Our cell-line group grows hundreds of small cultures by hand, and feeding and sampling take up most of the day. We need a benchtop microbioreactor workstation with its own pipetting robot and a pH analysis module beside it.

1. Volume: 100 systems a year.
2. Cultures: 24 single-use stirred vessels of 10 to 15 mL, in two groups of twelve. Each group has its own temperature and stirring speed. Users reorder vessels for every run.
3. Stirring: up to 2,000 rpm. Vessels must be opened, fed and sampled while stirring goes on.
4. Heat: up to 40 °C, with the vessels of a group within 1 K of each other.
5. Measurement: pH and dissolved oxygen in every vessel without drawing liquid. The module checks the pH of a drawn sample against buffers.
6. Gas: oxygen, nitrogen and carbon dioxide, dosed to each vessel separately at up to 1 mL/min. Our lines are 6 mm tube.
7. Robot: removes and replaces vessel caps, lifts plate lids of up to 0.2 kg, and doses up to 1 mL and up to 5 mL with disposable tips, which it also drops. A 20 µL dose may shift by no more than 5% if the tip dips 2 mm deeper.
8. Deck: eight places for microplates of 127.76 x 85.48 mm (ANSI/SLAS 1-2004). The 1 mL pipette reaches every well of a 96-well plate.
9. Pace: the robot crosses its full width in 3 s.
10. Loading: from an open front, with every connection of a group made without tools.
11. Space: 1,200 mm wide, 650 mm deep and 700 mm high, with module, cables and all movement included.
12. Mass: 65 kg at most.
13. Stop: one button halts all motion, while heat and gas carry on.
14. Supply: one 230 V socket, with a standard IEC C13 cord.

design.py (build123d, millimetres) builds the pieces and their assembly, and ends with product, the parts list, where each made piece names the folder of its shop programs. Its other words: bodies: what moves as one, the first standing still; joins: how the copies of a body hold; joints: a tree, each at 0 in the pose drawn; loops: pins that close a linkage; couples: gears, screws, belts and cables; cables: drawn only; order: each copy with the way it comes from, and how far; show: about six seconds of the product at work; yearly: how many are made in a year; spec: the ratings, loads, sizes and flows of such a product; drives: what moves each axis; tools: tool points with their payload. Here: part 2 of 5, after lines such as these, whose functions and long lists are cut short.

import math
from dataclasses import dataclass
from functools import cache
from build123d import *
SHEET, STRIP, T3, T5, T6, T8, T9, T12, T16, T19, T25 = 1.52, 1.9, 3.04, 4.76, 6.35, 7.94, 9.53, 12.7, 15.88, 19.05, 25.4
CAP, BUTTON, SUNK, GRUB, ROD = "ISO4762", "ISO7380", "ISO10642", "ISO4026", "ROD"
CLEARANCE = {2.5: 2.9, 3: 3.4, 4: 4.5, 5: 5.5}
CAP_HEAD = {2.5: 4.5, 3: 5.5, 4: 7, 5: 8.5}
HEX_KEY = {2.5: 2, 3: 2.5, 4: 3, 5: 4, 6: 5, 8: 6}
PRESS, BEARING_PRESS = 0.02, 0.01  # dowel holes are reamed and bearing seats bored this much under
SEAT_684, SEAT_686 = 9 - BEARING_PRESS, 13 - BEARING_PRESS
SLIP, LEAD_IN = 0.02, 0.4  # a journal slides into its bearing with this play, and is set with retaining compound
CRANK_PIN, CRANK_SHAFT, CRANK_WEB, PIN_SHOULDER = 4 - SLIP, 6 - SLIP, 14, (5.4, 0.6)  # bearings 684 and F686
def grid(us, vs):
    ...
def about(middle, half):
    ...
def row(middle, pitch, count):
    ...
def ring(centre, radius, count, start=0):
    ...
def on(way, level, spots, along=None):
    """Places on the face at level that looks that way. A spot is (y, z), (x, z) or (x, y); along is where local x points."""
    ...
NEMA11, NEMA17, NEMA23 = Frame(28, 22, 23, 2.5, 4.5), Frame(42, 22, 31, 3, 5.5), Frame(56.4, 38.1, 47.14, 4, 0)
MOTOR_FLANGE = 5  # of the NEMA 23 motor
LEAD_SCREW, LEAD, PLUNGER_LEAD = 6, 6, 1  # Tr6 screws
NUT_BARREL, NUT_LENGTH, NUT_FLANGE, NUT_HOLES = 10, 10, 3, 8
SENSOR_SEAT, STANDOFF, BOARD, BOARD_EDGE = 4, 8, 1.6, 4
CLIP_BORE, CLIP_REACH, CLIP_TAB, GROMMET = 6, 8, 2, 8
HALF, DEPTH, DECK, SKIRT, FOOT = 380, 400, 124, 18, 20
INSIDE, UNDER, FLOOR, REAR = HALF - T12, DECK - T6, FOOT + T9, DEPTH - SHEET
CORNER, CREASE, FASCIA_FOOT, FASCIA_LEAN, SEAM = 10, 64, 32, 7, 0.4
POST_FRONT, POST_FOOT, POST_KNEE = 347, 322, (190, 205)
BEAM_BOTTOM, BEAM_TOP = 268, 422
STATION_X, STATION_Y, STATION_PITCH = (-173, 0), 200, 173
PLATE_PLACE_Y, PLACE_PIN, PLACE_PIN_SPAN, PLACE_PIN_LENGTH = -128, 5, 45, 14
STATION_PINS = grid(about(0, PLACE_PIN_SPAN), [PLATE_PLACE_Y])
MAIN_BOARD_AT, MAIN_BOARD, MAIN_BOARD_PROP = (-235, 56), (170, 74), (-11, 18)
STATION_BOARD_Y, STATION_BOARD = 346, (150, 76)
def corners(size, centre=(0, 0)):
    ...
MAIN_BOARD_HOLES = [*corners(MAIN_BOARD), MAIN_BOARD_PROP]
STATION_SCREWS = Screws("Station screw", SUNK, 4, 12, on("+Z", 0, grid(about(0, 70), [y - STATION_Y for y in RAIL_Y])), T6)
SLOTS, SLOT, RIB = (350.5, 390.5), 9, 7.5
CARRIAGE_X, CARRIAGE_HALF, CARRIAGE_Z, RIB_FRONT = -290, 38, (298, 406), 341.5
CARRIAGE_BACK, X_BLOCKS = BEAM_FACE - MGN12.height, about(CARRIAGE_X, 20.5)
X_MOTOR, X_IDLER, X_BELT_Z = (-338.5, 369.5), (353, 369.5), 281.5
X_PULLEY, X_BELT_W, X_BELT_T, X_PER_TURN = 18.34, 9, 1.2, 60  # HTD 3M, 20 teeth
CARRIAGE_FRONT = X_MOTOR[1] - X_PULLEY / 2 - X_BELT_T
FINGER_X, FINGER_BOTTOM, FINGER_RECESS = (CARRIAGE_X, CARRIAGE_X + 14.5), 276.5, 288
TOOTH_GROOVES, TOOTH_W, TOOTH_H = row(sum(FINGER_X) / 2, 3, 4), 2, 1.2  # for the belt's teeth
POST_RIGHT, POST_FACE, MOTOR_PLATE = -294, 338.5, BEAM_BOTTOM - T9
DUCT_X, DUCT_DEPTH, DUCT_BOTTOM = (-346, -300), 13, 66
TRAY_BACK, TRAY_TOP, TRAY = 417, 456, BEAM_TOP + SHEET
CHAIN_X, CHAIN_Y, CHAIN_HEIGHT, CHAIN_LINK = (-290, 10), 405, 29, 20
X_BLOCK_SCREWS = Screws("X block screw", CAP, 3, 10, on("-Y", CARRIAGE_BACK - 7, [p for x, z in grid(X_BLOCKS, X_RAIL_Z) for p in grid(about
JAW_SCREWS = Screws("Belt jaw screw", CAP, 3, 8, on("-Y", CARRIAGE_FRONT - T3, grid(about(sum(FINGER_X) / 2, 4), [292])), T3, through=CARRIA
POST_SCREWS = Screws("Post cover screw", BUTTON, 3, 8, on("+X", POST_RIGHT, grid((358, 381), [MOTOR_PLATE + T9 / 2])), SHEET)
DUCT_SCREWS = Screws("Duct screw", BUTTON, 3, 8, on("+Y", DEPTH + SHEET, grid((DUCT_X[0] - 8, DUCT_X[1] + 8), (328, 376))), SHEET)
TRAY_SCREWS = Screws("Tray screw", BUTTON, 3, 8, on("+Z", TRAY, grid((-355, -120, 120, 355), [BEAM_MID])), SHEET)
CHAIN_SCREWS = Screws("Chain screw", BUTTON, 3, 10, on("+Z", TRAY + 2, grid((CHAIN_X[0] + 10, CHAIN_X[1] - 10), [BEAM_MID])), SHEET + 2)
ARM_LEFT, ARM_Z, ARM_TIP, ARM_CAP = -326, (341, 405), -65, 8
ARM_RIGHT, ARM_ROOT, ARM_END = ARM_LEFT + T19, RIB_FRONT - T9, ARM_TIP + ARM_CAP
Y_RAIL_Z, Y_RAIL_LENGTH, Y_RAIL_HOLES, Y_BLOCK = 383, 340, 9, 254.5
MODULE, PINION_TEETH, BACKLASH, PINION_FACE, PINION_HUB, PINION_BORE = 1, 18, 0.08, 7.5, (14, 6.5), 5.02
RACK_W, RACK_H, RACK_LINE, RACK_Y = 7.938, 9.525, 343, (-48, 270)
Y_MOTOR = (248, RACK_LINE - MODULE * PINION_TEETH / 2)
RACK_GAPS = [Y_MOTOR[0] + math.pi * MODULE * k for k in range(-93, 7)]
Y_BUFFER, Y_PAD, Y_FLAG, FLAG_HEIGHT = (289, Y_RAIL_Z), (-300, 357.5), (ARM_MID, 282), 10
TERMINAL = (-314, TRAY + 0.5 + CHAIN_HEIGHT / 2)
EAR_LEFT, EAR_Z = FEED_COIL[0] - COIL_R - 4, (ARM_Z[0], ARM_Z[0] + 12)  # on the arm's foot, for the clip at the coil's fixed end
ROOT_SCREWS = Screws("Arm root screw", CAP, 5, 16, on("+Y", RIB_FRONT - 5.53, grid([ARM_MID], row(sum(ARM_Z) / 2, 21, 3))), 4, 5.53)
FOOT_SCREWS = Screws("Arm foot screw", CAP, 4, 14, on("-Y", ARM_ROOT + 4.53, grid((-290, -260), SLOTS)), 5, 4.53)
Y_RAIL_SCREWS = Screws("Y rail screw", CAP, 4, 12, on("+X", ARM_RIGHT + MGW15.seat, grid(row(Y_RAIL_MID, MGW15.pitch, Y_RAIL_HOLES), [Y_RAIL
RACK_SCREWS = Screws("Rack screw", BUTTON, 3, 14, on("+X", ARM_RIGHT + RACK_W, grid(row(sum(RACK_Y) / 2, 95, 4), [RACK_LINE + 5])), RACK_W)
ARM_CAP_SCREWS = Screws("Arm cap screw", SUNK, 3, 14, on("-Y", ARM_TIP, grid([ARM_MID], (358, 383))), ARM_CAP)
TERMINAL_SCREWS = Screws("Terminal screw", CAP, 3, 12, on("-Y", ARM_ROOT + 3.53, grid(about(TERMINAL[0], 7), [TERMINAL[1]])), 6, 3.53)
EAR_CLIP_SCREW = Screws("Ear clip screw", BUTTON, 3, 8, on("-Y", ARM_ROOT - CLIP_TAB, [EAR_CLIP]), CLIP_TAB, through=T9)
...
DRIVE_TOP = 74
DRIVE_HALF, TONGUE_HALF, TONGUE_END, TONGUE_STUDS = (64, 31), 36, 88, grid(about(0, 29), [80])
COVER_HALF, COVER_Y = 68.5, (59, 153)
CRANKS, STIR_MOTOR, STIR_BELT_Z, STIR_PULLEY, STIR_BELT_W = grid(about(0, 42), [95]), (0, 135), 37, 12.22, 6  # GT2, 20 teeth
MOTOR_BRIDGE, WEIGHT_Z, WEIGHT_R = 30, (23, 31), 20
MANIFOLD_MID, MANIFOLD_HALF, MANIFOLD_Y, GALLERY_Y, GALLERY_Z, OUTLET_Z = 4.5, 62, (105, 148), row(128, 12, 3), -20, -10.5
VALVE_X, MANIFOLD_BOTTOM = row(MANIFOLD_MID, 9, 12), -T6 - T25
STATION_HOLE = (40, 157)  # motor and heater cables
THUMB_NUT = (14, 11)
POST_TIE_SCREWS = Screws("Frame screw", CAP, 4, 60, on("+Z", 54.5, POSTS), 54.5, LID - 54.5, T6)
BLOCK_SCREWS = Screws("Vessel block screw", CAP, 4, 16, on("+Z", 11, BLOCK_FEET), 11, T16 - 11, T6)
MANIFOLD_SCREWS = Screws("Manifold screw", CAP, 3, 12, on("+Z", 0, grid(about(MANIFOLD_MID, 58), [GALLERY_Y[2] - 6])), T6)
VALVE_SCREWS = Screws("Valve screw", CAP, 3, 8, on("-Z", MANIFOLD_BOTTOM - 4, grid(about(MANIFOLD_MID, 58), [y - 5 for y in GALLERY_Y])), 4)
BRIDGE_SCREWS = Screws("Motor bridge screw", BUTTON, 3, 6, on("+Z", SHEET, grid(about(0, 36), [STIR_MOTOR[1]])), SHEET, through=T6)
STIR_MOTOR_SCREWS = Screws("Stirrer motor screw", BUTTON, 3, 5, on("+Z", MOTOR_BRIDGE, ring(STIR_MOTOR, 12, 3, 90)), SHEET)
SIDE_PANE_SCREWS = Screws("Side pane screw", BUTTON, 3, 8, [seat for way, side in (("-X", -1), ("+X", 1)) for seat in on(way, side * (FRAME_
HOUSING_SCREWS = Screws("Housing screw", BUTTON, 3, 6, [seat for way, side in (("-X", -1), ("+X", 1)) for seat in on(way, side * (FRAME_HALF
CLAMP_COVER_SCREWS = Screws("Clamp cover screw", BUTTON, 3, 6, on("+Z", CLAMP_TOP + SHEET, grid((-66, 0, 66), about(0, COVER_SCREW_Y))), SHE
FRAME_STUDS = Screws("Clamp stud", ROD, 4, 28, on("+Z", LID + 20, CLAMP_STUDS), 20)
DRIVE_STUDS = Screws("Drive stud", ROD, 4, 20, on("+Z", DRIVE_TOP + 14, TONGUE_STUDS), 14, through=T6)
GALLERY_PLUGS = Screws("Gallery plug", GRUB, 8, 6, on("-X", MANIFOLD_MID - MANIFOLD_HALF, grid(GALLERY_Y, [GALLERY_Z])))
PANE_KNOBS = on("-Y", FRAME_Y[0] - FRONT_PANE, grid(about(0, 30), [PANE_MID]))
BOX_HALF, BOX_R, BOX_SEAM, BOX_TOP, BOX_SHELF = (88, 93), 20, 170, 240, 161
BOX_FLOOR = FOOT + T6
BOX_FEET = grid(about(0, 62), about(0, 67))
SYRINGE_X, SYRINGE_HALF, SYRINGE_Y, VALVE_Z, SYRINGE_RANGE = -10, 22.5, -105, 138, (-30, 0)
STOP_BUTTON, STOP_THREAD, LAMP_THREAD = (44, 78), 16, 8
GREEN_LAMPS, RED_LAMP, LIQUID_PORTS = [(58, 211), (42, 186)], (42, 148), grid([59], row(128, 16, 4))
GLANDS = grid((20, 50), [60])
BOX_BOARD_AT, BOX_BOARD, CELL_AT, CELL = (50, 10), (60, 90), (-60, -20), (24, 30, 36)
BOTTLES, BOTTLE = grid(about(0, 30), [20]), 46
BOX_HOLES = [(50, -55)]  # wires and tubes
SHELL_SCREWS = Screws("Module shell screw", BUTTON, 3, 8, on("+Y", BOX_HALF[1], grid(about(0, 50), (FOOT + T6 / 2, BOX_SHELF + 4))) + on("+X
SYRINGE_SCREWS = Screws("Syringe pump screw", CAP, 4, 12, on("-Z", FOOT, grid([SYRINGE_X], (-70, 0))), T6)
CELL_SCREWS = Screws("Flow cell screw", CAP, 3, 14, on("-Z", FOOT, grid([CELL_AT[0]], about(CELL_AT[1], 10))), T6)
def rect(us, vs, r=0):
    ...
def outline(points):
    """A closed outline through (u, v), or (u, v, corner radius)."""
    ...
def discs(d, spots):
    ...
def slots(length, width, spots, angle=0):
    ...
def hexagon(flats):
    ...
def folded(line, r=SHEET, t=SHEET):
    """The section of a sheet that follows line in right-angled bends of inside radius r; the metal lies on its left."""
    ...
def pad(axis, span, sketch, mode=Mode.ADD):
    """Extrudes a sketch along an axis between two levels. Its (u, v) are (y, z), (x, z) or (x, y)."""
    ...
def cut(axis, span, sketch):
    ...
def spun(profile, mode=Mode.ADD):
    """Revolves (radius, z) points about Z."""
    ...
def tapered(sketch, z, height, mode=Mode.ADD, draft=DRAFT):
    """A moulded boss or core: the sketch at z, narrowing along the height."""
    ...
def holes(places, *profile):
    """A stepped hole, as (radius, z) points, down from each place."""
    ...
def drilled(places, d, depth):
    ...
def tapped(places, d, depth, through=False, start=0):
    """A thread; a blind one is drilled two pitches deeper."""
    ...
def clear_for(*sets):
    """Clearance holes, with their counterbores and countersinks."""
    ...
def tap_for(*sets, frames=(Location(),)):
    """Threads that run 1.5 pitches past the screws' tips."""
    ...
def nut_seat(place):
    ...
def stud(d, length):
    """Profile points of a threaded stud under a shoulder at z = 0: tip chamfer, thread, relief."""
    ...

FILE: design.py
def make_post_cover():
    left = SEAM - INSIDE
    with BuildPart() as part:
        pad("Z", (DECK + SEAM, BEAM_BOTTOM - SEAM), folded([(left, POST_FACE), (POST_RIGHT, POST_FACE), (POST_RIGHT, DEPTH), (left, DEPTH)]))
        clear_for(POST_SCREWS)
    return part.part


def make_cable_duct():
    (left, right), face, back = DUCT_X, DEPTH + SHEET, DEPTH + DUCT_DEPTH
    with BuildPart() as part:
        pad("Z", (DUCT_BOTTOM - 10, BEAM_TOP - SEAM), folded([(right + 14, face), (right, face), (right, back), (left, back), (left, face), (left - 14, face)]))
        clear_for(DUCT_SCREWS)
    return part.part


def make_cable_tray():
    with BuildPart() as part:
        pad("X", about(0, HALF), folded([(POST_FRONT, BEAM_TOP), (TRAY_BACK, BEAM_TOP), (TRAY_BACK, TRAY_TOP)]))
        fillet(part.edges().filter_by(Axis.Y).group_by(Axis.Z)[-1], 5)
        cut("Z", (BEAM_TOP, TRAY), rect((DUCT_X[0] + 2, DUCT_X[1] + 3), about(CHAIN_Y, 4), 3))
        clear_for(TRAY_SCREWS, CHAIN_SCREWS)
    return part.part


def make_x_carriage():
    wide, back = about(CARRIAGE_X, CARRIAGE_HALF), (CARRIAGE_FRONT, CARRIAGE_BACK)
    with BuildPart() as part:
        pad("Y", back, outline([(wide[0], CARRIAGE_Z[0], 2), (FINGER_X[0], CARRIAGE_Z[0], 4), (FINGER_X[0], FINGER_BOTTOM, 1), (FINGER_X[1], FINGER_BOTTOM, 1),
                                (FINGER_X[1], CARRIAGE_Z[0], 4), (wide[1], CARRIAGE_Z[0], 2), (wide[1], CARRIAGE_Z[1], 2), (wide[0], CARRIAGE_Z[1], 2)]))
        for z in SLOTS:
            pad("Y", (RIB_FRONT, CARRIAGE_FRONT), rect(wide, about(z, RIB / 2)))
        cut("Y", (CARRIAGE_FRONT, CARRIAGE_FRONT + X_BELT_T), rect(FINGER_X, (FINGER_BOTTOM, FINGER_RECESS)))
        cut("Y", (CARRIAGE_FRONT, CARRIAGE_FRONT + X_BELT_T + TOOTH_H), slots(2 * (FINGER_RECESS - 0.5 - FINGER_BOTTOM), TOOTH_W, grid(TOOTH_GROOVES, [FINGER_BOTTOM]), 90))
        clear_for(X_BLOCK_SCREWS)
        tap_for(JAW_SCREWS, FOOT_SCREWS)
    return part.part


def make_belt_jaw():
    with BuildPart() as part:
        pad("Y", (CARRIAGE_FRONT - T3, CARRIAGE_FRONT), rect((FINGER_X[0] - 1.5, FINGER_X[1] + 1.5), (FINGER_BOTTOM, CARRIAGE_Z[0]), 1.5))
        clear_for(JAW_SCREWS)
    return part.part


# ================================================================ arm and Y axis
def make_arm():
    with BuildPart() as part:
        pad("X", (ARM_LEFT, ARM_RIGHT), rect((ARM_END, ARM_ROOT), ARM_Z))
        tap_for(ROOT_SCREWS, Y_RAIL_SCREWS, RACK_SCREWS, ARM_CAP_SCREWS)
        tapped(on("+X", ARM_RIGHT, [Y_BUFFER]), 4, 8)
        tapped(on("+Z", ARM_Z[1], [Y_FLAG]), 3, 6)
        cut("X", (ARM_LEFT, ARM_RIGHT), discs(4.5, grid((93, 173), [Y_RAIL_Z])))  # open holes
    return part.part


def make_arm_foot():
    left, right = about(CARRIAGE_X, CARRIAGE_HALF)
    mast, top = TERMINAL[0] + 14, TERMINAL[1] + 12
    with BuildPart() as part:
        pad("Y", (ARM_ROOT, RIB_FRONT), outline([(EAR_LEFT, EAR_Z[0], 2), (right, ARM_Z[0], 2), (right, ARM_Z[1], 2), (mast, ARM_Z[1], 6), (mast, top, 4), (left, top, 4),
                                                 (left, EAR_Z[1], 6), (EAR_LEFT, EAR_Z[1], 2)]))
        clear_for(ROOT_SCREWS, FOOT_SCREWS, TERMINAL_SCREWS)
        tap_for(EAR_CLIP_SCREW)
    return part.part


def make_arm_cap():
    right = ARM_LEFT + 30
    with BuildPart() as part:
        pad("Z", ARM_Z, outline([(ARM_LEFT, ARM_END), (ARM_LEFT, ARM_TIP, 4), (right, ARM_TIP, 4), (right, ARM_END)]))
        clear_for(ARM_CAP_SCREWS)
    return part.part


def make_rack():
    span, tip, root, pitch = (ARM_RIGHT, ARM_RIGHT + RACK_W), RACK_LINE - MODULE, RACK_LINE + 1.25 * MODULE, math.pi * MODULE
    half, flank = pitch / 4 + BACKLASH / 2, math.tan(math.radians(20))
    with BuildPart() as part:
        teeth = [p for y in RACK_GAPS for p in ((y - half - MODULE * flank, tip), (y - half + 1.25 * MODULE * flank, root),
                                          (y + half - 1.25 * MODULE * flank, root), (y + half + MODULE * flank, tip))]
        pad("X", span, outline([(RACK_Y[0], tip), *teeth, (RACK_Y[1], tip), (RACK_Y[1], tip + RACK_H), (RACK_Y[0], tip + RACK_H)]))
        clear_for(RACK_SCREWS)
    return part.part


def involute_teeth(count):
    """A spur gear's outline, with a tooth on +x."""
    r = MODULE * count / 2
    base, tip, root = r * math.cos(math.radians(20)), r + MODULE, r - 1.25 * MODULE
    unroll = lambda q: math.tan(math.acos(base / q)) - math.acos(base / q)
    half = lambda q: (math.pi * MODULE / 2 - BACKLASH) / (2 * r) + unroll(r) - unroll(max(q, base))
    at = lambda q, a: (q * math.cos(a), q * math.sin(a))
    radii, step = [base + (tip - base) * k / 5 for k in range(6)], 2 * math.pi / count
    with BuildSketch(mode=Mode.PRIVATE) as sketch:
        with BuildLine():
            for a in (step * k for k in range(count)):
                for side in (-1, 1):
                    Line(at(root, a + side * half(root)), at(base, a + side * half(base)))
                    Spline([at(q, a + side * half(q)) for q in radii])
                ThreePointArc(at(tip, a - half(tip)), at(tip, a), at(tip, a + half(tip)))
                ThreePointArc(at(root, a + half(root)), at(root, a + step / 2), at(root, a + step - half(root)))
        make_face()
    return sketch.sketch


def make_pinion():
    hub, top = PINION_HUB[0] / 2, PINION_FACE + PINION_HUB[1]
    with BuildPart() as part:
        pad("Z", (0, PINION_FACE), involute_teeth(PINION_TEETH))
        spun([(0, PINION_FACE), (hub, PINION_FACE), (hub, top - 0.4), (hub - 0.4, top), (0, top)])
        cut("Z", (0, top), discs(PINION_BORE, [(0, 0)]))
        tapped(on("-X", -hub, [(0, PINION_FACE + PINION_HUB[1] / 2)]), 3, hub, through=True)
    return part.part


# ================================================================ head
def make_saddle():
    span = (SADDLE_LEFT, SADDLE_LEFT + T9)
    with BuildPart() as part:
        pad("X", span, outline([(HEAD_Y[0] + 3, SADDLE_Z[0], 4), (SPINE_FRONT, SADDLE_Z[0]), (SPINE_FRONT, SADDLE_Z[1]), (SPINE_FRONT - 20, SADDLE_Z[1], 4), (HEAD_Y[0] + 3, SADDLE_Z[1] - 35, 4)]))
        cut("X", span, discs(NEMA17.pilot + 0.2, [Y_MOTOR]))  # NEMA 17 pilot
        clear_for(Y_BLOCK_SCREWS, Y_MOTOR_SCREWS)
        tap_for(SADDLE_SCREWS)
    return part.part


def make_spine():
    span = (SPINE_FRONT, SPINE_BACK)
    with BuildPart() as part:
        pad("Y", span, rect(SPINE_X, (HEAD_FLOOR + T6, SHELF)))
        cut("Y", span, rect((-345, SADDLE_LEFT + 1), (ARM_Z[0] - 3, ARM_Z[1] + 11), 4))  # the arm passes here
        cut("Y", span, rect((-380, -355), (300, 380), 6))  # the feed cable passes here
        cut("Y", span, discs(GROMMET, SENSOR_HOLES))
        clear_for(SADDLE_SCREWS)
        tap_for(SHELF_SCREWS, HEAD_FLOOR_SCREWS, YOKE_RAIL_SCREWS, HEAD_SENSOR_SCREWS, VACUUM_SCREWS, FEED_CLIP_SCREW)
        tap_for(Z_RAIL_SCREWS, frames=TOOLS)
        tapped(on("-Y", SPINE_FRONT, [*corners(HEAD_BOARD, HEAD_BOARD_AT), YOKE_STOP]), 3, T6, through=True)
    return part.part


def make_shelf():
    span = (SHELF, SHELF_TOP)
    with BuildPart() as part:
        pad("Z", span, rect((HEAD_X[0] + SHEET, HEAD_X[1] - SHEET), (HEAD_Y[0] + SHEET, HEAD_Y[1] - SHEET - SEAM), HEAD_R))
        cut("Z", span, rect((-310, -165), (234, 262), 8))  # motor leads and air tubes
        cut("Z", span, discs(NEMA11.pilot + 0.2, HEAD_MOTORS))  # NEMA 11 pilots
        cut("Z", span, discs(TUBE_BUSH - PRESS, grid(TOOL_X, [TOOL_Y])))
        for d, x in PISTONS:
            cut("Z", span, discs(d + 0.5, [(x, SCREW_Y)]))
        clear_for(SHELF_SCREWS, HEAD_MOTOR_SCREWS, PUMP_SCREWS)
        tap_for(COVER_SCREWS)
    return part.part


def make_head_floor():
    left, right, front, back = HEAD_X[0] + SHEET, HEAD_X[1] - SHEET, HEAD_Y[0] + SHEET, SPINE_BACK + 5
    span = (HEAD_FLOOR, HEAD_FLOOR + T6)
    with BuildPart() as part:
        pad("Z", span, outline([(left, front, HEAD_R), (right, front, HEAD_R), (right, back, 3), (left, back, 3)]))
        cut("Z", span, rect((-330, -295), (242, 260), 6))  # the lamp's lead
        clear_for(HEAD_FLOOR_SCREWS)
        tap_for(COVER_SCREWS)
    return part.part


def make_left_cover():
    left, (front, back) = HEAD_X[0], HEAD_Y
    with BuildPart() as part:
        pad("Z", (HEAD_SKIRT, HEAD_TOP), folded([(left + 40, back), (left, back), (left, front), (HEAD_SEAM - SEAM / 2, front)], HEAD_R - SHEET))
        clear_for(COVER_SCREWS)
    return part.part


def make_right_cover():
    right, (front, back), seam = HEAD_X[1], HEAD_Y, HEAD_SEAM + SEAM / 2
    with BuildPart() as part:
        pad("Z", (HEAD_SKIRT, HEAD_TOP), folded([(seam, front), (right, front), (right, back), (right - 60, back)], HEAD_R - SHEET))
        cut("Y", HEAD_Y, outline([(HEAD_STEP, HEAD_SKIRT), (right, HEAD_SKIRT), (right, HEAD_BOTTOM), (HEAD_STEP, HEAD_BOTTOM, 3)]))
        cut("Y", HEAD_Y, outline([(seam, ARM_Z[0] - 2), (ARM_RIGHT + 13, ARM_Z[0] - 2, 2), (ARM_RIGHT + 13, ARM_Z[1] + 2, 2), (seam, ARM_Z[1] + 2)]))
        cut("Y", HEAD_Y, discs(LAMP_THREAD + 0.2, [HEAD_LAMP]))
        clear_for(COVER_SCREWS)
    return part.part


def make_z_slider():
    wide, end = about(0, SLIDER_HALF), TOOL_Y + 10
    with BuildPart() as part:
        pad("Z", SLIDER_ARM, outline([(wide[0], SLIDER_FACE), (wide[1], SLIDER_FACE), (wide[1], end, 6), (wide[0], end, 6)]))
        pad("Z", (SLIDER_ARM[1], Z_BLOCK + 10), rect(wide, (SLIDER_FACE, SLIDER_FACE + SLIDER_WALL)))
        nut_seat(on("+Z", SLIDER_ARM[1], [(0, SCREW_Y)]))
        cut("Z", SLIDER_ARM, discs(SHAFT_SEAT, [(0, TOOL_Y)]))
        tapped(on("+Y", end, [(0, sum(SLIDER_ARM) / 2)]), SHAFT_SCREW.d, end - TOOL_Y, through=True)
        clear_for(Z_BLOCK_SCREWS)
        tap_for(Z_NUT_SCREWS)
    return part.part


def z_shaft(length, bore):
    with BuildPart() as part:
        pad("Z", (0, length), discs(SHAFT, [(0, 0)]))
        cut("Z", (0, length), discs(bore, [(0, 0)]))
        tapped(on("-Z", 0, [(0, 0)]) + on("+Z", length, [(0, 0)]), 6, 10)
    return part.part


def make_long_shaft():
    return z_shaft(LONG_SHAFT, LONG_SHAFT_BORE)


def make_short_shaft():
    return z_shaft(SHORT_SHAFT, SHAFT_BORE)


def tool_nose(profile):
    """A turned tool that screws into a Z shaft with thread sealant, and has an air way through it. It points along +z."""
    with BuildPart() as part:
        spun([(0, -TOOL_STUD), *stud(6, TOOL_STUD), *profile, (0, profile[-1][1])])
        cut("Z", (-TOOL_STUD, profile[-1][1]), discs(AIR_WAY, [(0, 0)]))
    return part.part


def make_small_mandrel():  # for 1 mL tips
    return tool_nose([(5, 0), (5, COLLAR), (3.2, COLLAR), (3.2, TIP_RIM), (2.9, MANDREL_LENGTH - 0.6), (2.4, MANDREL_LENGTH)])


def make_large_mandrel():  # for 5 mL tips up to 95 long
    return tool_nose([(7.5, 0), (7.5, COLLAR), (6.5, COLLAR), (6.5, TIP_RIM), (6, MANDREL_LENGTH - 0.6), (5.4, MANDREL_LENGTH)])


def make_decapper():
    """Its spigot enters a cap, and vacuum holds the cap against the shoulder."""
    return tool_nose([(7, 0), (7, 13), (4.5, 17), (2.1, 17), (2.1, DECAPPER_LENGTH - 1.5), (1.6, DECAPPER_LENGTH)])

def make_cup_bar():
    with BuildPart() as part:
        pad("Z", CUP_BAR_Z, rect(CUP_BAR_X, about(TOOL_Y, 8), 4))
        holes(on("+Z", CUP_BAR_Z[1], [(0, TOOL_Y)]), (CUP_BAR_BORE / 2, 0), (CUP_BAR_BORE / 2, SHAFT_ENDS[3] - CUP_BAR_Z[1]))
        drilled(on("+Z", SHAFT_ENDS[3], [(0, TOOL_Y)]), 2.7, SHAFT_ENDS[3] - CUP_PASSAGE)
        drilled(CUP_BAR_PLUG.seats, 3.3, CUP_X[1] - CUP_BAR_X[0])
        tapped(CUP_BAR_PLUG.seats, 4, 4, through=True)
        tapped(on("-Z", CUP_BAR_Z[0], grid(CUP_X, [TOOL_Y])), 5, 5)
        tapped(on("+Y", TOOL_Y + 8, [(0, CUP_BAR_Z[1] - 4.5)]), CUP_BAR_SCREW.d, 8, through=True)
    return part.part


def make_yoke():
    wide = about(YOKE_RAIL_X, 12)
    with BuildPart() as part:
        pad("Z", YOKE_ARM, outline([(wide[0], SLIDER_FACE), (PISTONS[1][1] + 7, SLIDER_FACE, 4), (PISTONS[1][1] + 7, SCREW_Y + 12, 4), (wide[0], SCREW_Y + 12, 8)]))
        pad("Z", (YOKE_BLOCK - 10, YOKE_ARM[0]), rect(wide, (SLIDER_FACE, SLIDER_FACE + SLIDER_WALL)))
        nut_seat(on("+Z", YOKE_ARM[1], [(YOKE_SCREW_X, SCREW_Y)]))
        clear_for(YOKE_SCREWS, PISTON_SCREWS)
        tap_for(YOKE_NUT_SCREWS)
    return part.part


def make_pump_block():
    top = SHELF_TOP + PUMP_HEIGHT
    with BuildPart() as part:
        pad("Z", (SHELF_TOP, top), rect(PUMP_X, about(SCREW_Y, 12), 3))
        for d, x in PISTONS:
            groove, bore = d / 2 + GROOVE, d / 2 + 0.25
            holes(on("-Z", SHELF_TOP, [(x, SCREW_Y)]), (groove, 0), (groove, -GROOVE_W), (bore, -GROOVE_W), (bore, -PUMP_BORE))
            tapped(on("+Z", top, [(x, SCREW_Y)]), 6, 7, through=True)
            cut("Z", (SHELF_TOP, top), discs(5, [(x, SCREW_Y)]))
        tap_for(PUMP_SCREWS)
    return part.part


def piston(d):
    with BuildPart() as part:
        spun([(0, 0), (d / 2 - 0.3, 0), (d / 2, 0.3), (d / 2, PISTON_LENGTH - 1), (d / 2 - 0.5, PISTON_LENGTH), (0, PISTON_LENGTH)])
        tapped(on("-Z", 0, [(0, 0)]), 3, 7)
    return part.part


def make_large_piston():  # 6 mL a stroke
    return piston(PISTONS[0][0])


def make_small_piston():  # 1.15 mL a stroke
    return piston(PISTONS[1][0])


# ================================================================ optical reader
def make_reader_motor_bracket():
    span = (READER_MOTOR_X, READER_MOTOR_X + T9)
    with BuildPart() as part:
        left, right = about(READER_SCREW[0], 24)
        pad("X", span, outline([(left, FLOOR), (right, FLOOR), (right, READER_SCREW[1] + 24, 4), (left, READER_SCREW[1] + 24, 4)]))
        cut("X", span, discs(NEMA17.pilot + 0.2, [READER_SCREW]))  # NEMA 17 pilot
        clear_for(READER_X_MOTOR_SCREWS)
        tap_for(BRACKET_SCREWS)
    return part.part


def make_reader_end_bracket():
    with BuildPart() as part:
        left, right = about(READER_SCREW[0], 14)
        pad("X", (READER_END_X, READER_END_X + T9), outline([(left, FLOOR), (right, FLOOR), (right, READER_SCREW[1] + 12, 8), (left, READER_SCREW[1] + 12, 8)]))
        holes(on("-X", READER_END_X, [READER_SCREW]), (SEAT_684 / 2, 0), (SEAT_684 / 2, -4), (3.6, -4), (3.6, -T9))  # bearing 684
        tap_for(BRACKET_SCREWS)
    return part.part


def make_reader_carriage():
    x, y = READER[0], READER_SCREW[0]
    with BuildPart() as part:
        pad("Z", READER_PLATE, outline([(x - 20, y - 14, 3), (x + 20, y - 14, 3), (x + 20, READER_WALL[1]), (x - 20, READER_WALL[1])]))
        pad("Z", (READER_PLATE[1], NUT_POST_TOP), rect(about(x, NUT_LENGTH / 2), about(y, 14)))
        pad("Z", (READER_PLATE[1], READER_AXIS_Z + 16), rect(about(x, 20), READER_WALL))
        nut_seat(on("-X", x - NUT_LENGTH / 2, [READER_SCREW]))
        cut("Y", READER_WALL, discs(NEMA11.pilot + 0.5, [(x, READER_AXIS_Z)]))  # NEMA 11 pilot
        clear_for(READER_BLOCK_SCREWS, READER_Y_MOTOR_SCREWS)
        tap_for(READER_CROSS_SCREWS, READER_X_NUT_SCREWS, READER_Y_SENSOR_SCREW, CARRIAGE_CLIP_SCREW)
    return part.part


def make_reader_slider():
    wide, wall = about(READER[0], 14), about(STATION_Y, NUT_LENGTH / 2)
    with BuildPart() as part:
        pad("Z", (READER_BASE, READER_BASE + SLIDER_WALL), rect(wide, (READER_BLOCK - 10, wall[1])))
        pad("Z", (READER_BASE, READER_TOP), rect(wide, wall))
        nut_seat(on("+Y", wall[1], [(READER[0], READER_AXIS_Z)]))
        clear_for(READER_SLIDER_SCREWS)
        tap_for(READER_Y_NUT_SCREWS, HOOD_SCREWS)
    return part.part


def make_reader_hood():
    """Keeps the lamps and the photodiode apart; their apertures aim at one spot in a vessel's floor."""
    base, (x, y) = READER_TOP + BOARD, READER
    with BuildPart() as part:
        pad("Z", (base, base + READER_HOOD), rect(about(x, 15), about(y, 8.5), 3))
        for room, aperture, off in ((7, 2.6, DETECTOR_Y), (5, 2, LAMPS_Y)):
            cut("Z", (base, base + HOOD_ROOM), discs(room, [(x, y + off)]))
            cut("Z", (base, base + READER_HOOD), discs(aperture, [(x, y + off - math.copysign(1.4, off))]))
        clear_for(HOOD_SCREWS)
    return part.part


# ================================================================ vessel
def vessel_plan(grow):
    return rect(about(0, VESSEL_W / 2 + grow), about(VESSEL_MID, VESSEL_L / 2 + grow), VESSEL_R + grow)


def vessel_flange():
    return rect(about(0, FLANGE[0]), about(VESSEL_MID, FLANGE[1]), VESSEL_R + 1.5)


def flat_at(part, z):
    return part.faces().filter_by(Plane.XY).filter_by_position(Axis.Z, z - 0.01, z + 0.01).sort_by(SortBy.AREA)[-1]


def make_vessel_body():
    with BuildPart() as part:
        tapered(vessel_plan(VESSEL_WALL), RIM, -RIM)
        tapered(vessel_flange(), RIM, -1.2)
        tapered(vessel_plan(0), RIM, -VESSEL_DEPTH, Mode.SUBTRACT)
        spun([(0, VESSEL_WALL), (2.2, VESSEL_WALL), (2.1, 4.5), (PIVOT / 2 + 0.15, 4.5), (PIVOT / 2 + 0.1, 1.6), (0, 1.6)])
        fillet(flat_at(part, VESSEL_WALL).edges(), 0.5)
        fillet(flat_at(part, RIM - 1.2).inner_wires().edges(), 0.3)
        fillet(flat_at(part, 0).edges(), 1.5)
        for y in SPOTS:  # the pH and oxygen dyes are printed in these seats and left undrawn
            tapered(discs(3.5, [(0, y)]), VESSEL_WALL, -0.1, Mode.SUBTRACT)
    return part.part


def make_vessel_top():
    with BuildPart() as part:
        tapered(vessel_flange(), RIM, LID - RIM)
        tapered(vessel_plan(-0.05), RIM, -1.5)
        tapered(vessel_plan(-1.15), RIM - 1.5, 1.5, Mode.SUBTRACT)
        tapered(discs(PORT, [(0, PORT_Y)]), LID, PORT_HEIGHT)
        tapered(discs(PORT_BORE, [(0, PORT_Y)]), LID + PORT_HEIGHT, -PORT_HEIGHT - 3, Mode.SUBTRACT)
        tapered(discs(STIRRER_HEAD + 2.6, [(0, 0)]), RIM, -4)
        tapered(discs(STIRRER_HEAD + 0.4, [(0, 0)]), LID, -6, Mode.SUBTRACT)  # the gap round the stirrer is the vent
        tapered(discs(SPARGE + 2.2, [(0, GAS_Y)]), RIM, -3)
        cut("Z", (RIM - 3, LID), discs(SPARGE - 0.04, [(0, GAS_Y)]))  # a light press; the tube's head lies between its seat and the port seal
        tapered(discs(SPARGE_HEAD + 0.1, [(0, GAS_Y)]), LID, -1, Mode.SUBTRACT)
    return part.part


def make_vessel_cap():
    """A long hollow plug that slips into the port and lies on its flange; the decapper's spigot enters it from above."""
    plug, nose = PORT_BORE / 2 - 0.12, 3 - CAP_DEPTH
    socket, narrowing = plug - CAP_WALL, -nose * math.tan(math.radians(DRAFT))
    with BuildPart() as part:
        spun([(0, -CAP_DEPTH), (1.6, -CAP_DEPTH), (plug - narrowing, nose), (plug, 0), (PORT / 2, 0), (PORT / 2 - 0.05, 2), (socket + 0.4, 2), (socket + 0.02, 1.6),
              (socket - narrowing, nose + 0.2), (1.05, CAP_WALL - CAP_DEPTH), (0, CAP_WALL - CAP_DEPTH)])
    return part.part


def gable(width, foot, eaves, ridge):
    """The section of a tongue or dog that ends in a ridge: where two meet, they turn each other aside."""
    return outline([(-width / 2, foot), (width / 2, foot), (width / 2, eaves), (0, ridge), (-width / 2, eaves)])


def make_stirrer():
    r, head, neck = STIRRER / 2, STIRRER_HEAD / 2, RIM - 4.7
    with BuildPart() as part:
        spun([(0, 1.7), (PIVOT / 2 - 0.3, 1.7), (PIVOT / 2, 2.1), (PIVOT / 2, 4.7), (r, 5.4), (r, neck - 3), (head + 0.6, neck - 0.6), (head + 0.6, neck),
              (head, neck), (head, LID - 0.2), (0, LID - 0.2)])
        pad("Y", about(0, 2), gable(TONGUE, LID - 0.2, *(LID + z for z in TONGUE_ROOF)))
        pad("Z", [LID + z for z in TONGUE_ROOF], rect(about(0, GATE_LAND[0]), about(0, GATE_LAND[1] / 2)))
        for side in (-1, 1):  # two pitched blades, each half a disc
            blade = Plane((0, 0, IMPELLER_Z), x_dir=(side, 0, 0), z_dir=(0, side * math.sin(math.radians(BLADE_PITCH)), math.cos(math.radians(BLADE_PITCH))))
            section = outline([(0, -0.65 * BLADE), (IMPELLER / 2, -0.4 * BLADE), (IMPELLER / 2, 0.4 * BLADE), (0, 0.65 * BLADE)])
            revolve(Plane(blade.origin, x_dir=-blade.y_dir, z_dir=-blade.x_dir) * section, Axis(blade.origin, blade.z_dir), 180)
    return part.part


# ================================================================ culture station
def make_station_plate():
    span, half = (-T6, 0), (STATION_PITCH - SEAM) / 2
    with BuildPart() as part:
        pad("Z", span, rect(about(0, half), (-STATION_Y, DEPTH - STATION_Y)))
        cut("Z", span, rect(about(0, BLOCK_WINDOW[0]), about(0, BLOCK_WINDOW[1]), 5))  # the vessel block hangs in it; the gas tubes pass
        cut("Z", span, slots(24, 10, [STATION_HOLE]))
        cut("Z", span, discs(PLACE_PIN - PRESS, STATION_PINS))
        clear_for(STATION_SCREWS, MANIFOLD_SCREWS)
        tap_for(POST_TIE_SCREWS, BLOCK_SCREWS, BRIDGE_SCREWS)
    return part.part


def make_vessel_block():
    with BuildPart() as part:
        pad("Z", (HEAT_BREAK, T16), rect(about(0, BLOCK_HALF[0]), about(0, BLOCK_HALF[1]), 3))
        pad("Z", (-BLOCK_FLOOR, HEAT_BREAK), rect(about(0, BLOCK_BODY), about(0, BLOCK_HALF[1]), 3))
        for x, y in grid(VESSEL_X, about(0, VESSEL_ROW - VESSEL_MID)):
            cut("Z", (0, T16), rect(about(x, 8.1), about(y, 14.8), 3.5))
        cut("Z", (-BLOCK_FLOOR, 0), discs(10.5, grid(VESSEL_X, about(0, VESSEL_ROW - sum(SPOTS) / 2))))  # the reader looks through these
        clear_for(BLOCK_SCREWS)
    return part.part


def make_frame_post():
    with BuildPart() as part:
        pad("Z", (0, FRAME_UNDER), discs(POST, [(0, 0)]))
        cut("Z", (0, FRAME_UNDER), discs(POST_BORE, [(0, 0)]))
    return part.part


def make_station_frame():
    span, (front, back) = (FRAME_UNDER, LID), FRAME_Y
    with BuildPart() as part:
        pad("Z", span, outline([(-FRAME_HALF, front, 8), (FRAME_HALF, front, 8), (FRAME_HALF, back, 3), (-FRAME_HALF, back, 3)]))
        cut("Z", span, rect(about(0, FRAME_WINDOW[0]), about(0, FRAME_WINDOW[1]), 5))
        cut("Z", span, rect(about(0, 26), (65, 145), 8))
        cut("Z", span, discs(SEAT_686, CRANKS))  # bearings F686
        cut("Z", span, discs(GAS_WAY, GAS_PORTS))
        tapped(on("-Z", FRAME_UNDER, GAS_PORTS), 3, 4.5, through=True)
        clear_for(POST_TIE_SCREWS)
        tap_for(FRAME_STUDS, SIDE_PANE_SCREWS, HOUSING_SCREWS)
        tapped(PANE_KNOBS, 4, 7.5, start=FRONT_PANE)
    return part.part


def make_front_pane():
    span = (FRAME_Y[0] - FRONT_PANE, FRAME_Y[0])
    with BuildPart() as part:
        pad("Y", span, outline([(-64, 1, 1), (64, 1, 1), (64, LID - 1, 8), (-64, LID - 1, 8)]))
        holes(PANE_KNOBS, (2.25, 0), (2.25, -FRONT_PANE))
    return part.part


def make_side_pane():
    with BuildPart() as part:
        pad("X", (FRAME_HALF, FRAME_HALF + SIDE_PANE), rect((-40, 60), (1, LID - 1), 2))
        clear_for(SIDE_PANE_SCREWS)
    return part.part


def make_drive_housing():
    side, back = FRAME_HALF + SHEET, FRAME_Y[1] + SHEET + SEAM
    with BuildPart() as part:
        pad("Z", (SEAM, LID - SEAM), folded([(side, 61), (side, back), (-side, back), (-side, 61)]))
        clear_for(HOUSING_SCREWS)
    return part.part


def make_motor_bridge():
    with BuildPart() as part:
        pad("Y", about(STIR_MOTOR[1], 18), folded([(44, SHEET), (25, SHEET), (25, MOTOR_BRIDGE), (-25, MOTOR_BRIDGE), (-25, SHEET), (-44, SHEET)]))
        cut("Z", (MOTOR_BRIDGE - SHEET, MOTOR_BRIDGE), discs(16.3, [STIR_MOTOR]))
        cut("Z", (0, SHEET), slots(8, 3.4, [tuple(seat.position)[:2] for seat in BRIDGE_SCREWS.seats], 90))  # the belt is tensioned here
        clear_for(STIR_MOTOR_SCREWS)
    return part.part


def make_crank():
    end, seat, pin, r = WEIGHT_Z[0] - 1, LID + 1, DRIVE_TOP - T6, CRANK_SHAFT / 2
    web = pin - PIN_SHOULDER[1]
    with BuildPart() as part:
        spun([(0, end), (r - LEAD_IN, end), (r, end + LEAD_IN), (r, seat), (4, seat), (4, seat + 0.5), (CRANK_WEB / 2, seat + 0.5), (CRANK_WEB / 2, web), (0, web)])
        pad("Z", (web, pin), discs(PIN_SHOULDER[0], [(THROW, 0)]))
        pad("Z", (pin, pin + 4), discs(CRANK_PIN, [(THROW, 0)]))
        chamfer(part.edges().sort_by(Axis.Z)[-1], LEAD_IN)
    return part.part


def make_counterweight():
    with BuildPart() as part:
        with BuildSketch(Plane.XY.offset(WEIGHT_Z[0])):
            Circle(WEIGHT_R)
            Rectangle(WEIGHT_R, 2 * WEIGHT_R, align=(Align.MIN, Align.CENTER), mode=Mode.SUBTRACT)
            add(outline([(0, -WEIGHT_R), (7.5, -4), (7.5, 4), (0, WEIGHT_R)]))
            Circle(3.01, mode=Mode.SUBTRACT)
        extrude(amount=WEIGHT_Z[1] - WEIGHT_Z[0])
        tapped(on("+X", 7.5, [(0, sum(WEIGHT_Z) / 2)]), 3, 7.5, through=True)
    return part.part


def make_drive_cover():
    """The link between the two crank pins: it orbits, and takes the drive plate with it."""
    with BuildPart() as part:
        pad("Z", (DRIVE_TOP - T6, DRIVE_TOP), rect(about(0, COVER_HALF), COVER_Y, 6))
        holes(on("-Z", DRIVE_TOP - T6, CRANKS), (SEAT_684 / 2, 0), (SEAT_684 / 2, -4), (3.6, -4), (3.6, -4.6))  # bearings 684
        tap_for(DRIVE_STUDS)
    return part.part


def make_drive_plate():
    span, (w, h) = (DRIVE_TOP, DRIVE_TOP + T5), DRIVE_HALF
    half = [(w, -h, 6), (w, h, 6), (TONGUE_HALF, h, 14), (TONGUE_HALF, TONGUE_END, 6)]
    with BuildPart() as part:
        pad("Z", span, outline(half + [(-x, y, r) for x, y, r in half[::-1]]))
        cut("Z", span, rect(about(0, 52.5), about(0, 16.5), 5))
        cut("Z", span, discs(22, CLAMP_STUDS))
        cut("Z", span, slots(46, 18, [(0, 49)]))
        cut("Z", span, discs(PIN - PRESS, STIRRERS))
        cut("Z", span, discs(4.1, TONGUE_STUDS))
    return part.part


def seal_strip(ys, side=1, grow=0):
    return rect(about(0, SEAL_HALF + grow), (side * (ys[0] - grow), side * (ys[1] + grow)), 3.5 + grow)


def make_clamp_plate():
    """Makes the twelve gas and stirrer connections at once."""
    span, channel = (LID, CLAMP_TOP), CLAMP_TOP - SEAL_RECESS
    with BuildPart() as part:
        pad("Z", span, rect(about(0, CLAMP_HALF[0]), about(0, CLAMP_HALF[1]), 6))
        cut("Z", span, discs(PORT + 0.6, PORTS))
        holes(on("+Z", CLAMP_TOP, STIRRERS), (ROTOR / 2 + 0.1, 0), (ROTOR / 2 + 0.1, ROTOR_STEP - T8), (ROTOR_STUB / 2 + 0.2, ROTOR_STEP - T8), (ROTOR_STUB / 2 + 0.2, -T8))
        for side in (-1, 1):
            cut("Z", (channel, CLAMP_TOP), seal_strip(UPPER_SEAL, side, 0.3))
            pad("Z", (channel, CLAMP_TOP), discs(ISLAND, [(0, side * COVER_SCREW_Y)]))  # the middle screw draws the cover on to metal
            cut("Z", (LID, LID + SEAL_RECESS), seal_strip(LOWER_SEAL, side))
            cut("Z", (channel - 1.5, channel), slots(GAS_IN - GAS_OUT + 2.8, 2.8, grid(VESSEL_X, [side * (GAS_IN + GAS_OUT) / 2]), 90))
            cut("Z", span, discs(1.8, grid(VESSEL_X, (side * GAS_IN, side * GAS_OUT))))
        cut("Z", span, discs(4.1, CLAMP_STUDS))
        tap_for(CLAMP_COVER_SCREWS)
    return part.part


def make_clamp_cover():
    span = (CLAMP_TOP, CLAMP_TOP + SHEET)
    with BuildPart() as part:
        pad("Z", span, rect(about(0, CLAMP_HALF[0] - 1), about(0, COVER_EDGE), 4))
        cut("Z", span, discs(PORT + 0.6, PORTS))
        cut("Z", span, discs(ORBIT_HOLE, STIRRERS))
        cut("Z", span, discs(4.5, CLAMP_STUDS))
        clear_for(CLAMP_COVER_SCREWS)
    return part.part


def make_channel_seal():
    span = (CLAMP_TOP - SEAL_RECESS, CLAMP_TOP - SEAL_RECESS + SEAL)
    with BuildPart() as part:
        pad("Z", span, seal_strip(UPPER_SEAL))
        cut("Z", span, discs(ISLAND + 0.6, [(0, COVER_SCREW_Y)]))
    return part.part


def make_port_seal():
    span, inset = (LID, LID + SEAL), SEAL_NIB / 2 - SEAL_GRIP
    with BuildPart() as part:
        pad("Z", span, seal_strip(LOWER_SEAL))
        pad("Z", span, discs(SEAL_NIB, grid(SEAL_NIB_X, (LOWER_SEAL[0] + inset, LOWER_SEAL[1] - inset))))
        cut("Z", span, discs(2.2, grid(VESSEL_X, (GAS_IN, GAS_OUT))))
    return part.part


def make_rotor():
    bottom, step, roof, top = LID + 0.1, LID + ROTOR_STEP, LID + ROTOR_SOCKET[1], CLAMP_TOP - 0.2
    with BuildPart() as part:
        spun([(0, bottom), (ROTOR_STUB / 2, bottom), (ROTOR_STUB / 2, step), (ROTOR / 2, step), (ROTOR / 2 - 0.07, top), (0, top)])
        cut("Z", (step, top), rect((-ROTOR, GATE_RECESS - ROTOR / 2), about(0, ROTOR)))  # a flat for the gate
        cut("Z", (bottom, roof), discs(ROTOR_SOCKET[0], [(0, 0)]))
        for side in (-1, 1):
            pad("X", sorted((side * DOG_GAP / 2, side * (ROTOR_SOCKET[0] + ROTOR_STUB) / 4)), gable(DOG, roof, bottom + DOG_ROOF, bottom))
        cut("Z", (top - 4, top), discs(PIN + 0.15, ring((0, 0), THROW, 3)))  # any of the three takes the drive pin
    return part.part


def make_thumb_nut():
    r, h = THUMB_NUT[0] / 2, THUMB_NUT[1]
    with BuildPart() as part:
        spun([(0, 0), (r - 0.5, 0), (r, 0.5), (r, h - 2), (r - 1.5, h), (0, h)])  # knurled
        tapped(on("+Z", h, [(0, 0)]), 4, h, through=True)
    return part.part


def make_manifold():
    """Three galleries of gas run along it; each vessel's passage crosses over them, with a valve to each."""
    left, right = about(MANIFOLD_MID, MANIFOLD_HALF)
    with BuildPart() as part:
        pad("X", (left, right), rect(MANIFOLD_Y, (MANIFOLD_BOTTOM, -T6)))
        cut("X", (left, right), discs(6.8, grid(GALLERY_Y, [GALLERY_Z])))
        tapped(GALLERY_PLUGS.seats + on("+X", right, grid(GALLERY_Y, [GALLERY_Z])), 8, 8, through=True)
        drilled(on("-Y", MANIFOLD_Y[0], grid(VALVE_X, [OUTLET_Z])), GAS_WAY, 29.2)
        tapped(on("-Y", MANIFOLD_Y[0], grid(VALVE_X, [OUTLET_Z])), 3, 4.5, through=True)
        drilled(on("-Z", MANIFOLD_BOTTOM, grid(VALVE_X, GALLERY_Y)), 1.8, GALLERY_Z - MANIFOLD_BOTTOM)
        drilled(on("-Z", MANIFOLD_BOTTOM, grid(VALVE_X, [y - 6 for y in GALLERY_Y])), 1.8, OUTLET_Z - MANIFOLD_BOTTOM - 0.5)
        tap_for(MANIFOLD_SCREWS, VALVE_SCREWS)
    return part.part


# ================================================================ analysis module
def box_plan(inset):
    return rect(about(0, BOX_HALF[0] - inset), about(0, BOX_HALF[1] - inset), BOX_R - SHEET + 0.5)


def box_wall(span, start, end, side):
    """The rolled wall, from x = start round to x = end on the front (side -1) or the back (side 1)."""
    w, h = (side * v for v in BOX_HALF)
    pad("Z", span, folded([(start, h), (-w, h), (-w, -h), (w, -h), (w, h), (end, h)], BOX_R - SHEET))


def make_module_floor():
    with BuildPart() as part:
        pad("Z", (FOOT, BOX_FLOOR), box_plan(SHEET))
        tapped(on("+Z", BOX_FLOOR, BOX_FEET), 6, T6, through=True)
        tapped(on("+Z", BOX_FLOOR, corners(BOX_BOARD, BOX_BOARD_AT)), 3, T6, through=True)
        clear_for(SYRINGE_SCREWS, CELL_SCREWS)
        tap_for(SHELL_SCREWS)
    return part.part


def make_module_shell():
    front, back = (-BOX_HALF[1], SHEET - BOX_HALF[1]), (BOX_HALF[1] - SHEET, BOX_HALF[1])
    with BuildPart() as part:
        box_wall((SKIRT, BOX_SEAM), SYRINGE_X + SYRINGE_HALF + SEAM, SYRINGE_X - SYRINGE_HALF - SEAM, -1)
        cut("Y", front, discs(LAMP_THREAD + 0.2, [RED_LAMP, *LIQUID_PORTS]))
        cut("Y", front, discs(STOP_THREAD + 0.2, [STOP_BUTTON]))
        cut("Y", back, discs(12.2, GLANDS))
        clear_for(SHELL_SCREWS)
    return part.part


def make_module_shelf():
    span = (BOX_SHELF, BOX_SHELF + T12)
    with BuildPart() as part:
        pad("Z", (span[0], BOX_SEAM - 1), box_plan(SHEET))
        pad("Z", span, box_plan(SHEET + 0.5))  # the lid slips over this step
        cut("Z", span, discs(24, BOX_HOLES))
        holes(on("+Z", span[1], BOTTLES), (BOTTLE / 2 + 0.5, 0), (BOTTLE / 2 + 0.5, -8))
        tap_for(SHELL_SCREWS)
    return part.part


def make_module_lid():
    with BuildPart() as part:
        box_wall((BOX_SEAM, BOX_TOP), -SEAM / 2, SEAM / 2, 1)
        cut("Y", (-BOX_HALF[1], SHEET - BOX_HALF[1]), discs(LAMP_THREAD + 0.2, GREEN_LAMPS))
    return part.part


def make_module_top():
    with BuildPart() as part:
        pad("Z", (BOX_TOP - SHEET, BOX_TOP), rect(about(0, BOX_HALF[0] - SHEET), about(0, BOX_HALF[1] - SHEET), BOX_R - SHEET))
    return part.part


def make_flow_cell():
    """The sample passes the pH electrode's tip."""
    (x, y), top = CELL_AT, BOX_FLOOR + CELL[2]
    ends = about(y, CELL[1] / 2)
    with BuildPart() as part:
        pad("Z", (BOX_FLOOR, top), rect(about(x, CELL[0] / 2), ends, 2))
        drilled(on("+Z", top, [CELL_AT]), 6.8, 19)
        tapped(on("+Z", top, [CELL_AT]), 8, 10, through=True)
        cut("Y", ends, discs(2.7, [(x, top - 17)]))
        tapped(on("-Y", ends[0], [(x, top - 17)]) + on("+Y", ends[1], [(x, top - 17)]), 6, 6.5)
        tap_for(CELL_SCREWS)
    return part.part


# ================================================================ circuit boards
def bare_board(size, spots=None):
    with BuildPart() as part:
        pad("Z", (0, BOARD), rect(about(0, size[0] / 2), about(0, size[1] / 2), 2))
        cut("Z", (0, BOARD), discs(3.2, spots or corners(size)))
    return part.part


def make_main_board():
    return bare_board(MAIN_BOARD, MAIN_BOARD_HOLES)


def make_head_board():
    return bare_board(HEAD_BOARD)


def make_station_board():
    return bare_board(STATION_BOARD)


def make_reader_board():
    return bare_board(READER_BOARD, grid(HOOD_HOLES, [0]))


def make_module_board():
    return bare_board(BOX_BOARD)


# ================================================================ bought parts: z = 0 is the face that bears on the work
def turned_part(*profile):
    with BuildPart() as part:
        spun(profile)
    return part.part


@cache
def make_screw(kind, d, length):
    r, tip = d / 2, 0.12 * d
    head, key = {
        CAP: ([(r, 0), (CAP_HEAD.get(d, 0) / 2, 0), (CAP_HEAD.get(d, 0) / 2, 0.9 * d), (CAP_HEAD.get(d, 0) / 2 - 0.1 * d, d)], HEX_KEY[d]),
        BUTTON: ([(r, 0), (0.95 * d, 0), (0.95 * d, 0.08 * d), (0.75 * d, 0.36 * d), (0.45 * d, 0.55 * d)], 0.65 * d),
        SUNK: ([(r, -0.62 * d), (1.12 * d, 0)], 0.65 * d), GRUB: ([(r, 0)], d / 2), ROD: ([(r, 0)], 0)}[kind]
    top = head[-1][1]
    with BuildPart() as part:
        spun([(0, -length), (r - tip, -length), (r, tip - length), *head, (0, top)])
        if key:
            cut("Z", (top - 0.45 * d, top), hexagon(key))
    return part.part


def make_dowel(d, length):
    r, c = d / 2, 0.1 * d
    return turned_part((0, 0), (r - c, 0), (r, c), (r, length - c), (r - c, length), (0, length))


def make_thin_nut(d, flats, height):
    with BuildPart() as part:
        pad("Z", (0, height), hexagon(flats))
        cut("Z", (0, height), discs(d, [(0, 0)]))
    return part.part

def race(r, width, grow):
    low, high = about(width / 2, 0.6 - grow)
    return [(r + grow, 0), (r + grow, low), (r - 0.4 + grow, low), (r - 0.4 + grow, high), (r + grow, high), (r + grow, width)]


def make_lock_nut():
    with BuildPart() as part:
        pad("Z", (0, 3.2), hexagon(7))
        spun([(0, 3.2), (3.3, 3.2), (2.8, 5), (0, 5)])
        cut("Z", (0, 5), discs(4, [(0, 0)]))
    return part.part


def make_nylon_washer():
    return turned_part((2.15, 0), (4.5, 0), (4.5, HEAT_BREAK), (2.15, HEAT_BREAK))


def make_grommet():
    r, lip = GROMMET / 2, GROMMET / 2 + 1.5
    return turned_part((2.5, -T6 - 1.2), (lip, -T6 - 1.2), (lip, -T6), (r, -T6), (r, 0), (lip, 0), (lip, 1.2), (2.5, 1.2))


def make_tube_bush():
    return turned_part((5, -6), (TUBE_BUSH / 2, -6), (TUBE_BUSH / 2, 0), (9, 0), (9, 1), (5, 1))


def make_clip():
    """A P-clip; the cable runs along y."""
    eye = [(CLIP_REACH, CLIP_BORE / 2 + 1)]
    with BuildPart() as part:
        pad("Z", (0, CLIP_TAB), rect((-4, CLIP_REACH), about(0, 4)))
        pad("Y", about(0, 4), discs(CLIP_BORE + 1.8, eye))
        cut("Y", about(0, 4), discs(CLIP_BORE, eye))
        cut("Z", (0, CLIP_TAB), discs(3.4, [(0, 0)]))
    return part.part


def make_nipple():
    with BuildPart() as part:
        spun([(0, -3), (1.5, -3), (1.5, 3), (0.6, 3), (0.6, NIPPLE - 1.5), (0.8, NIPPLE - 1.5), (0.55, NIPPLE), (0, NIPPLE)])
        pad("Z", (0, 3), hexagon(4.5))
        cut("Z", (-3, NIPPLE), discs(0.7, [(0, 0)]))
    return part.part


def make_restrictor():
    """A nipple with a jewel orifice in its bore."""
    with BuildPart() as part:
        add(make_nipple())
        pad("Z", (0, RESTRICTOR[1]), discs(1, [(0, 0)]))
        cut("Z", (0, RESTRICTOR[1]), discs(RESTRICTOR[0], [(0, 0)]))
    return part.part


def make_filter():
    return turned_part((0, 0), (FILTER[0] / 2, 0), (FILTER[0] / 2, FILTER[1]), (0, FILTER[1]))


def make_inner_ring(bore, middle, width):
    return turned_part((bore / 2, width), (bore / 2, 0), *race(middle / 2, width, 0))


def make_outer_ring(middle, outer, width, flange=0):
    lip = [(flange / 2, width), (flange / 2, width - 1), (outer / 2, width - 1)] if flange else [(outer / 2, width)]
    return turned_part(*lip, (outer / 2, 0), *race(middle / 2, width, 0.03))


def make_o_ring(d):
    with BuildPart() as part:
        Torus((d + CORD) / 2, CORD / 2)
    return part.part


def make_bumper(d, height):
    return turned_part((0, 0), (d / 2, 0), (0.42 * d, -height), (0, -height))


def make_foot():
    return turned_part((0, -9.5), (3, -9.5), (3, 0), (7, 0), (7, 6), (14, 6), (14, FOOT - 2), (12, FOOT), (0, FOOT))


def make_buffer():
    return turned_part((0, -6), (2, -6), (2, 0), (5, 0), (5, 11), (0, 11))


def make_standoff(height=STANDOFF):
    with BuildPart() as part:
        pad("Z", (0, height), hexagon(5.5))
        pad("Z", (-5, 0), discs(3, [(0, 0)]))
        cut("Z", (height - 6, height), discs(3, [(0, 0)]))
    return part.part


def make_rail(guide, length, count):
    with BuildPart() as part:
        pad("X", about(0, length / 2), rect(about(0, guide.rail_w / 2), (0, guide.rail_h)))
        for side in about(0, guide.rail_w / 2):
            cut("X", about(0, length / 2), rect(about(side, 0.7), (guide.rail_h - 2.6, guide.rail_h - 1.2)))
        head, shank = guide.screw, CLEARANCE[guide.screw] / 2
        holes(on("+Z", guide.seat, grid(row(0, guide.pitch, count), guide.rows)), (head, 5), (head, 0), (shank, 0), (shank, -guide.seat))
    return part.part


def block_holes(guide):
    return grid(about(0, guide.along / 2), about(0, guide.across / 2))


def make_block(guide):
    span = about(0, guide.block_l / 2)
    with BuildPart() as part:
        pad("X", span, rect(about(0, guide.block_w / 2), (guide.rail_h * 0.36, guide.height), 0.5))
        cut("X", span, rect(about(0, guide.rail_w / 2 + 0.03), (0, guide.rail_h + 0.03)))
        for side in about(0, guide.rail_w / 2):
            pad("X", span, rect(about(side, 0.67), (guide.rail_h - 2.57, guide.rail_h - 1.23)))
        cut("Z", (guide.height - guide.thread, guide.height), discs(guide.screw, block_holes(guide)))
    return part.part


def make_stator(frame, length, shaft):
    half, core = frame.size / 2, 0.27 * frame.size
    with BuildPart() as part:
        pad("Z", (-length, 0), rect(about(0, half), about(0, half)))
        chamfer(part.edges().filter_by(Axis.Z), 0.05 * frame.size)
        pad("Z", (0, 1.6), discs(frame.pilot, [(0, 0)]))
        spun([(0, 6 - length), (core, 6 - length), (core, -6), (shaft / 2 + 0.03, -6), (shaft / 2 + 0.03, 1.6), (0, 1.6)], Mode.SUBTRACT)
        if frame.thread:
            cut("Z", (-frame.thread, 0), discs(frame.screw, frame.spots()))
        else:
            cut("Z", (-MOTOR_FLANGE, 0), discs(5, frame.spots()))
            for u, v in frame.spots():
                cut("Z", (-length, -MOTOR_FLANGE), rect(about(1.2 * u, 9.5), about(1.2 * v, 9.5), 4))
    return part.part


def make_motor_rotor(frame, length, shaft, reach, flat=0, journal=0):
    core = 0.27 * frame.size - 0.2
    end = [(shaft / 2, reach), (2, reach), (2, reach + journal), (0, reach + journal)] if journal else [(shaft / 2, reach - 0.5), (shaft / 2 - 0.5, reach), (0, reach)]
    with BuildPart() as part:
        spun([(0, 6.05 - length), (core, 6.05 - length), (core, -6.05), (shaft / 2, -6.05), *end])
        if flat:
            cut("Z", (reach - flat, reach), rect((shaft / 2 - 0.5, shaft), about(0, shaft)))
    return part.part


def make_lead_nut():
    with BuildPart() as part:
        pad("Z", (0, NUT_FLANGE), slots(22, 11.5, [(0, 0)]))
        pad("Z", (-NUT_LENGTH, 0), discs(NUT_BARREL, [(0, 0)]))
        cut("Z", (-NUT_LENGTH, NUT_FLANGE), discs(LEAD_SCREW + 0.1, [(0, 0)]))
        cut("Z", (0, NUT_FLANGE), discs(3.4, grid(about(0, NUT_HOLES), [0])))
    return part.part


def make_pulley(d, width, bore, screw=0):
    """z = 0 is the middle of the belt; the hub, with its set screw toward +x, lies below. Its teeth are left undrawn"""
    r, rim, w = d / 2, d / 2 + 2.3, width / 2 + 0.5
    hub = [(bore / 2, -w - 8), (bore / 2 + 1.1, -w - 8), (bore / 2 + 1.1, -w - 7.5), (rim, -w - 7.5)] if screw else [(bore / 2, -w - 1), (rim, -w - 1)]
    with BuildPart() as part:
        spun([*hub, (rim, -w), (r, -w), (r, w), (rim, w), (rim, w + 1), (bore / 2, w + 1)])
        if screw:
            cut("X", (0, rim), discs(screw, [(0, -w - 4.5)]))
    return part.part


def make_idler_axle():
    low = BEAM_BOTTOM + T6 - X_BELT_Z
    return turned_part((2.5, low), (6, low), (6, -6.05), (3.97, -6.05), (3.97, 6.05), (6, 6.05), (6, 7), (2.5, 7))


def make_belt(centres, d, width, thickness):
    """A closed belt round like pulleys, without its teeth"""
    def loop(r):
        with BuildSketch(mode=Mode.PRIVATE) as sketch:
            if len(centres) == 2:
                SlotCenterPoint(((centres[0][0] + centres[1][0]) / 2, centres[0][1]), centres[1], 2 * r)
            else:
                Polygon(*centres, align=None)
                offset(amount=r)
        return sketch.sketch

    with BuildPart() as part:
        pad("Z", about(0, width / 2), loop(d / 2 + thickness))
        cut("Z", about(0, width / 2), loop(d / 2))
    return part.part


def make_sensor():
    with BuildPart() as part:
        pad("Z", (0, 7.4), rect((-12, 13), about(0, 4), 0.8))
        holes(on("+Z", SENSOR_SEAT, [(0, 0)]), (3, 4), (3, 0), (1.7, 0), (1.7, -SENSOR_SEAT))
    return part.part


def make_fitting(thread, body, tube):
    with BuildPart() as part:
        spun([(0, -5), (thread / 2, -5), (thread / 2, 0), (body / 2, 0), (body / 2, 11), (body / 2 - 1.5, 11), (body / 2 - 1.5, 13), (body / 2 - 0.5, 13), (body / 2 - 0.5, 14), (0, 14)])
        holes(on("+Z", 14, [(0, 0)]), (tube / 2, 0), (tube / 2, -10), (1.25, -10), (1.25, -19))
    return part.part
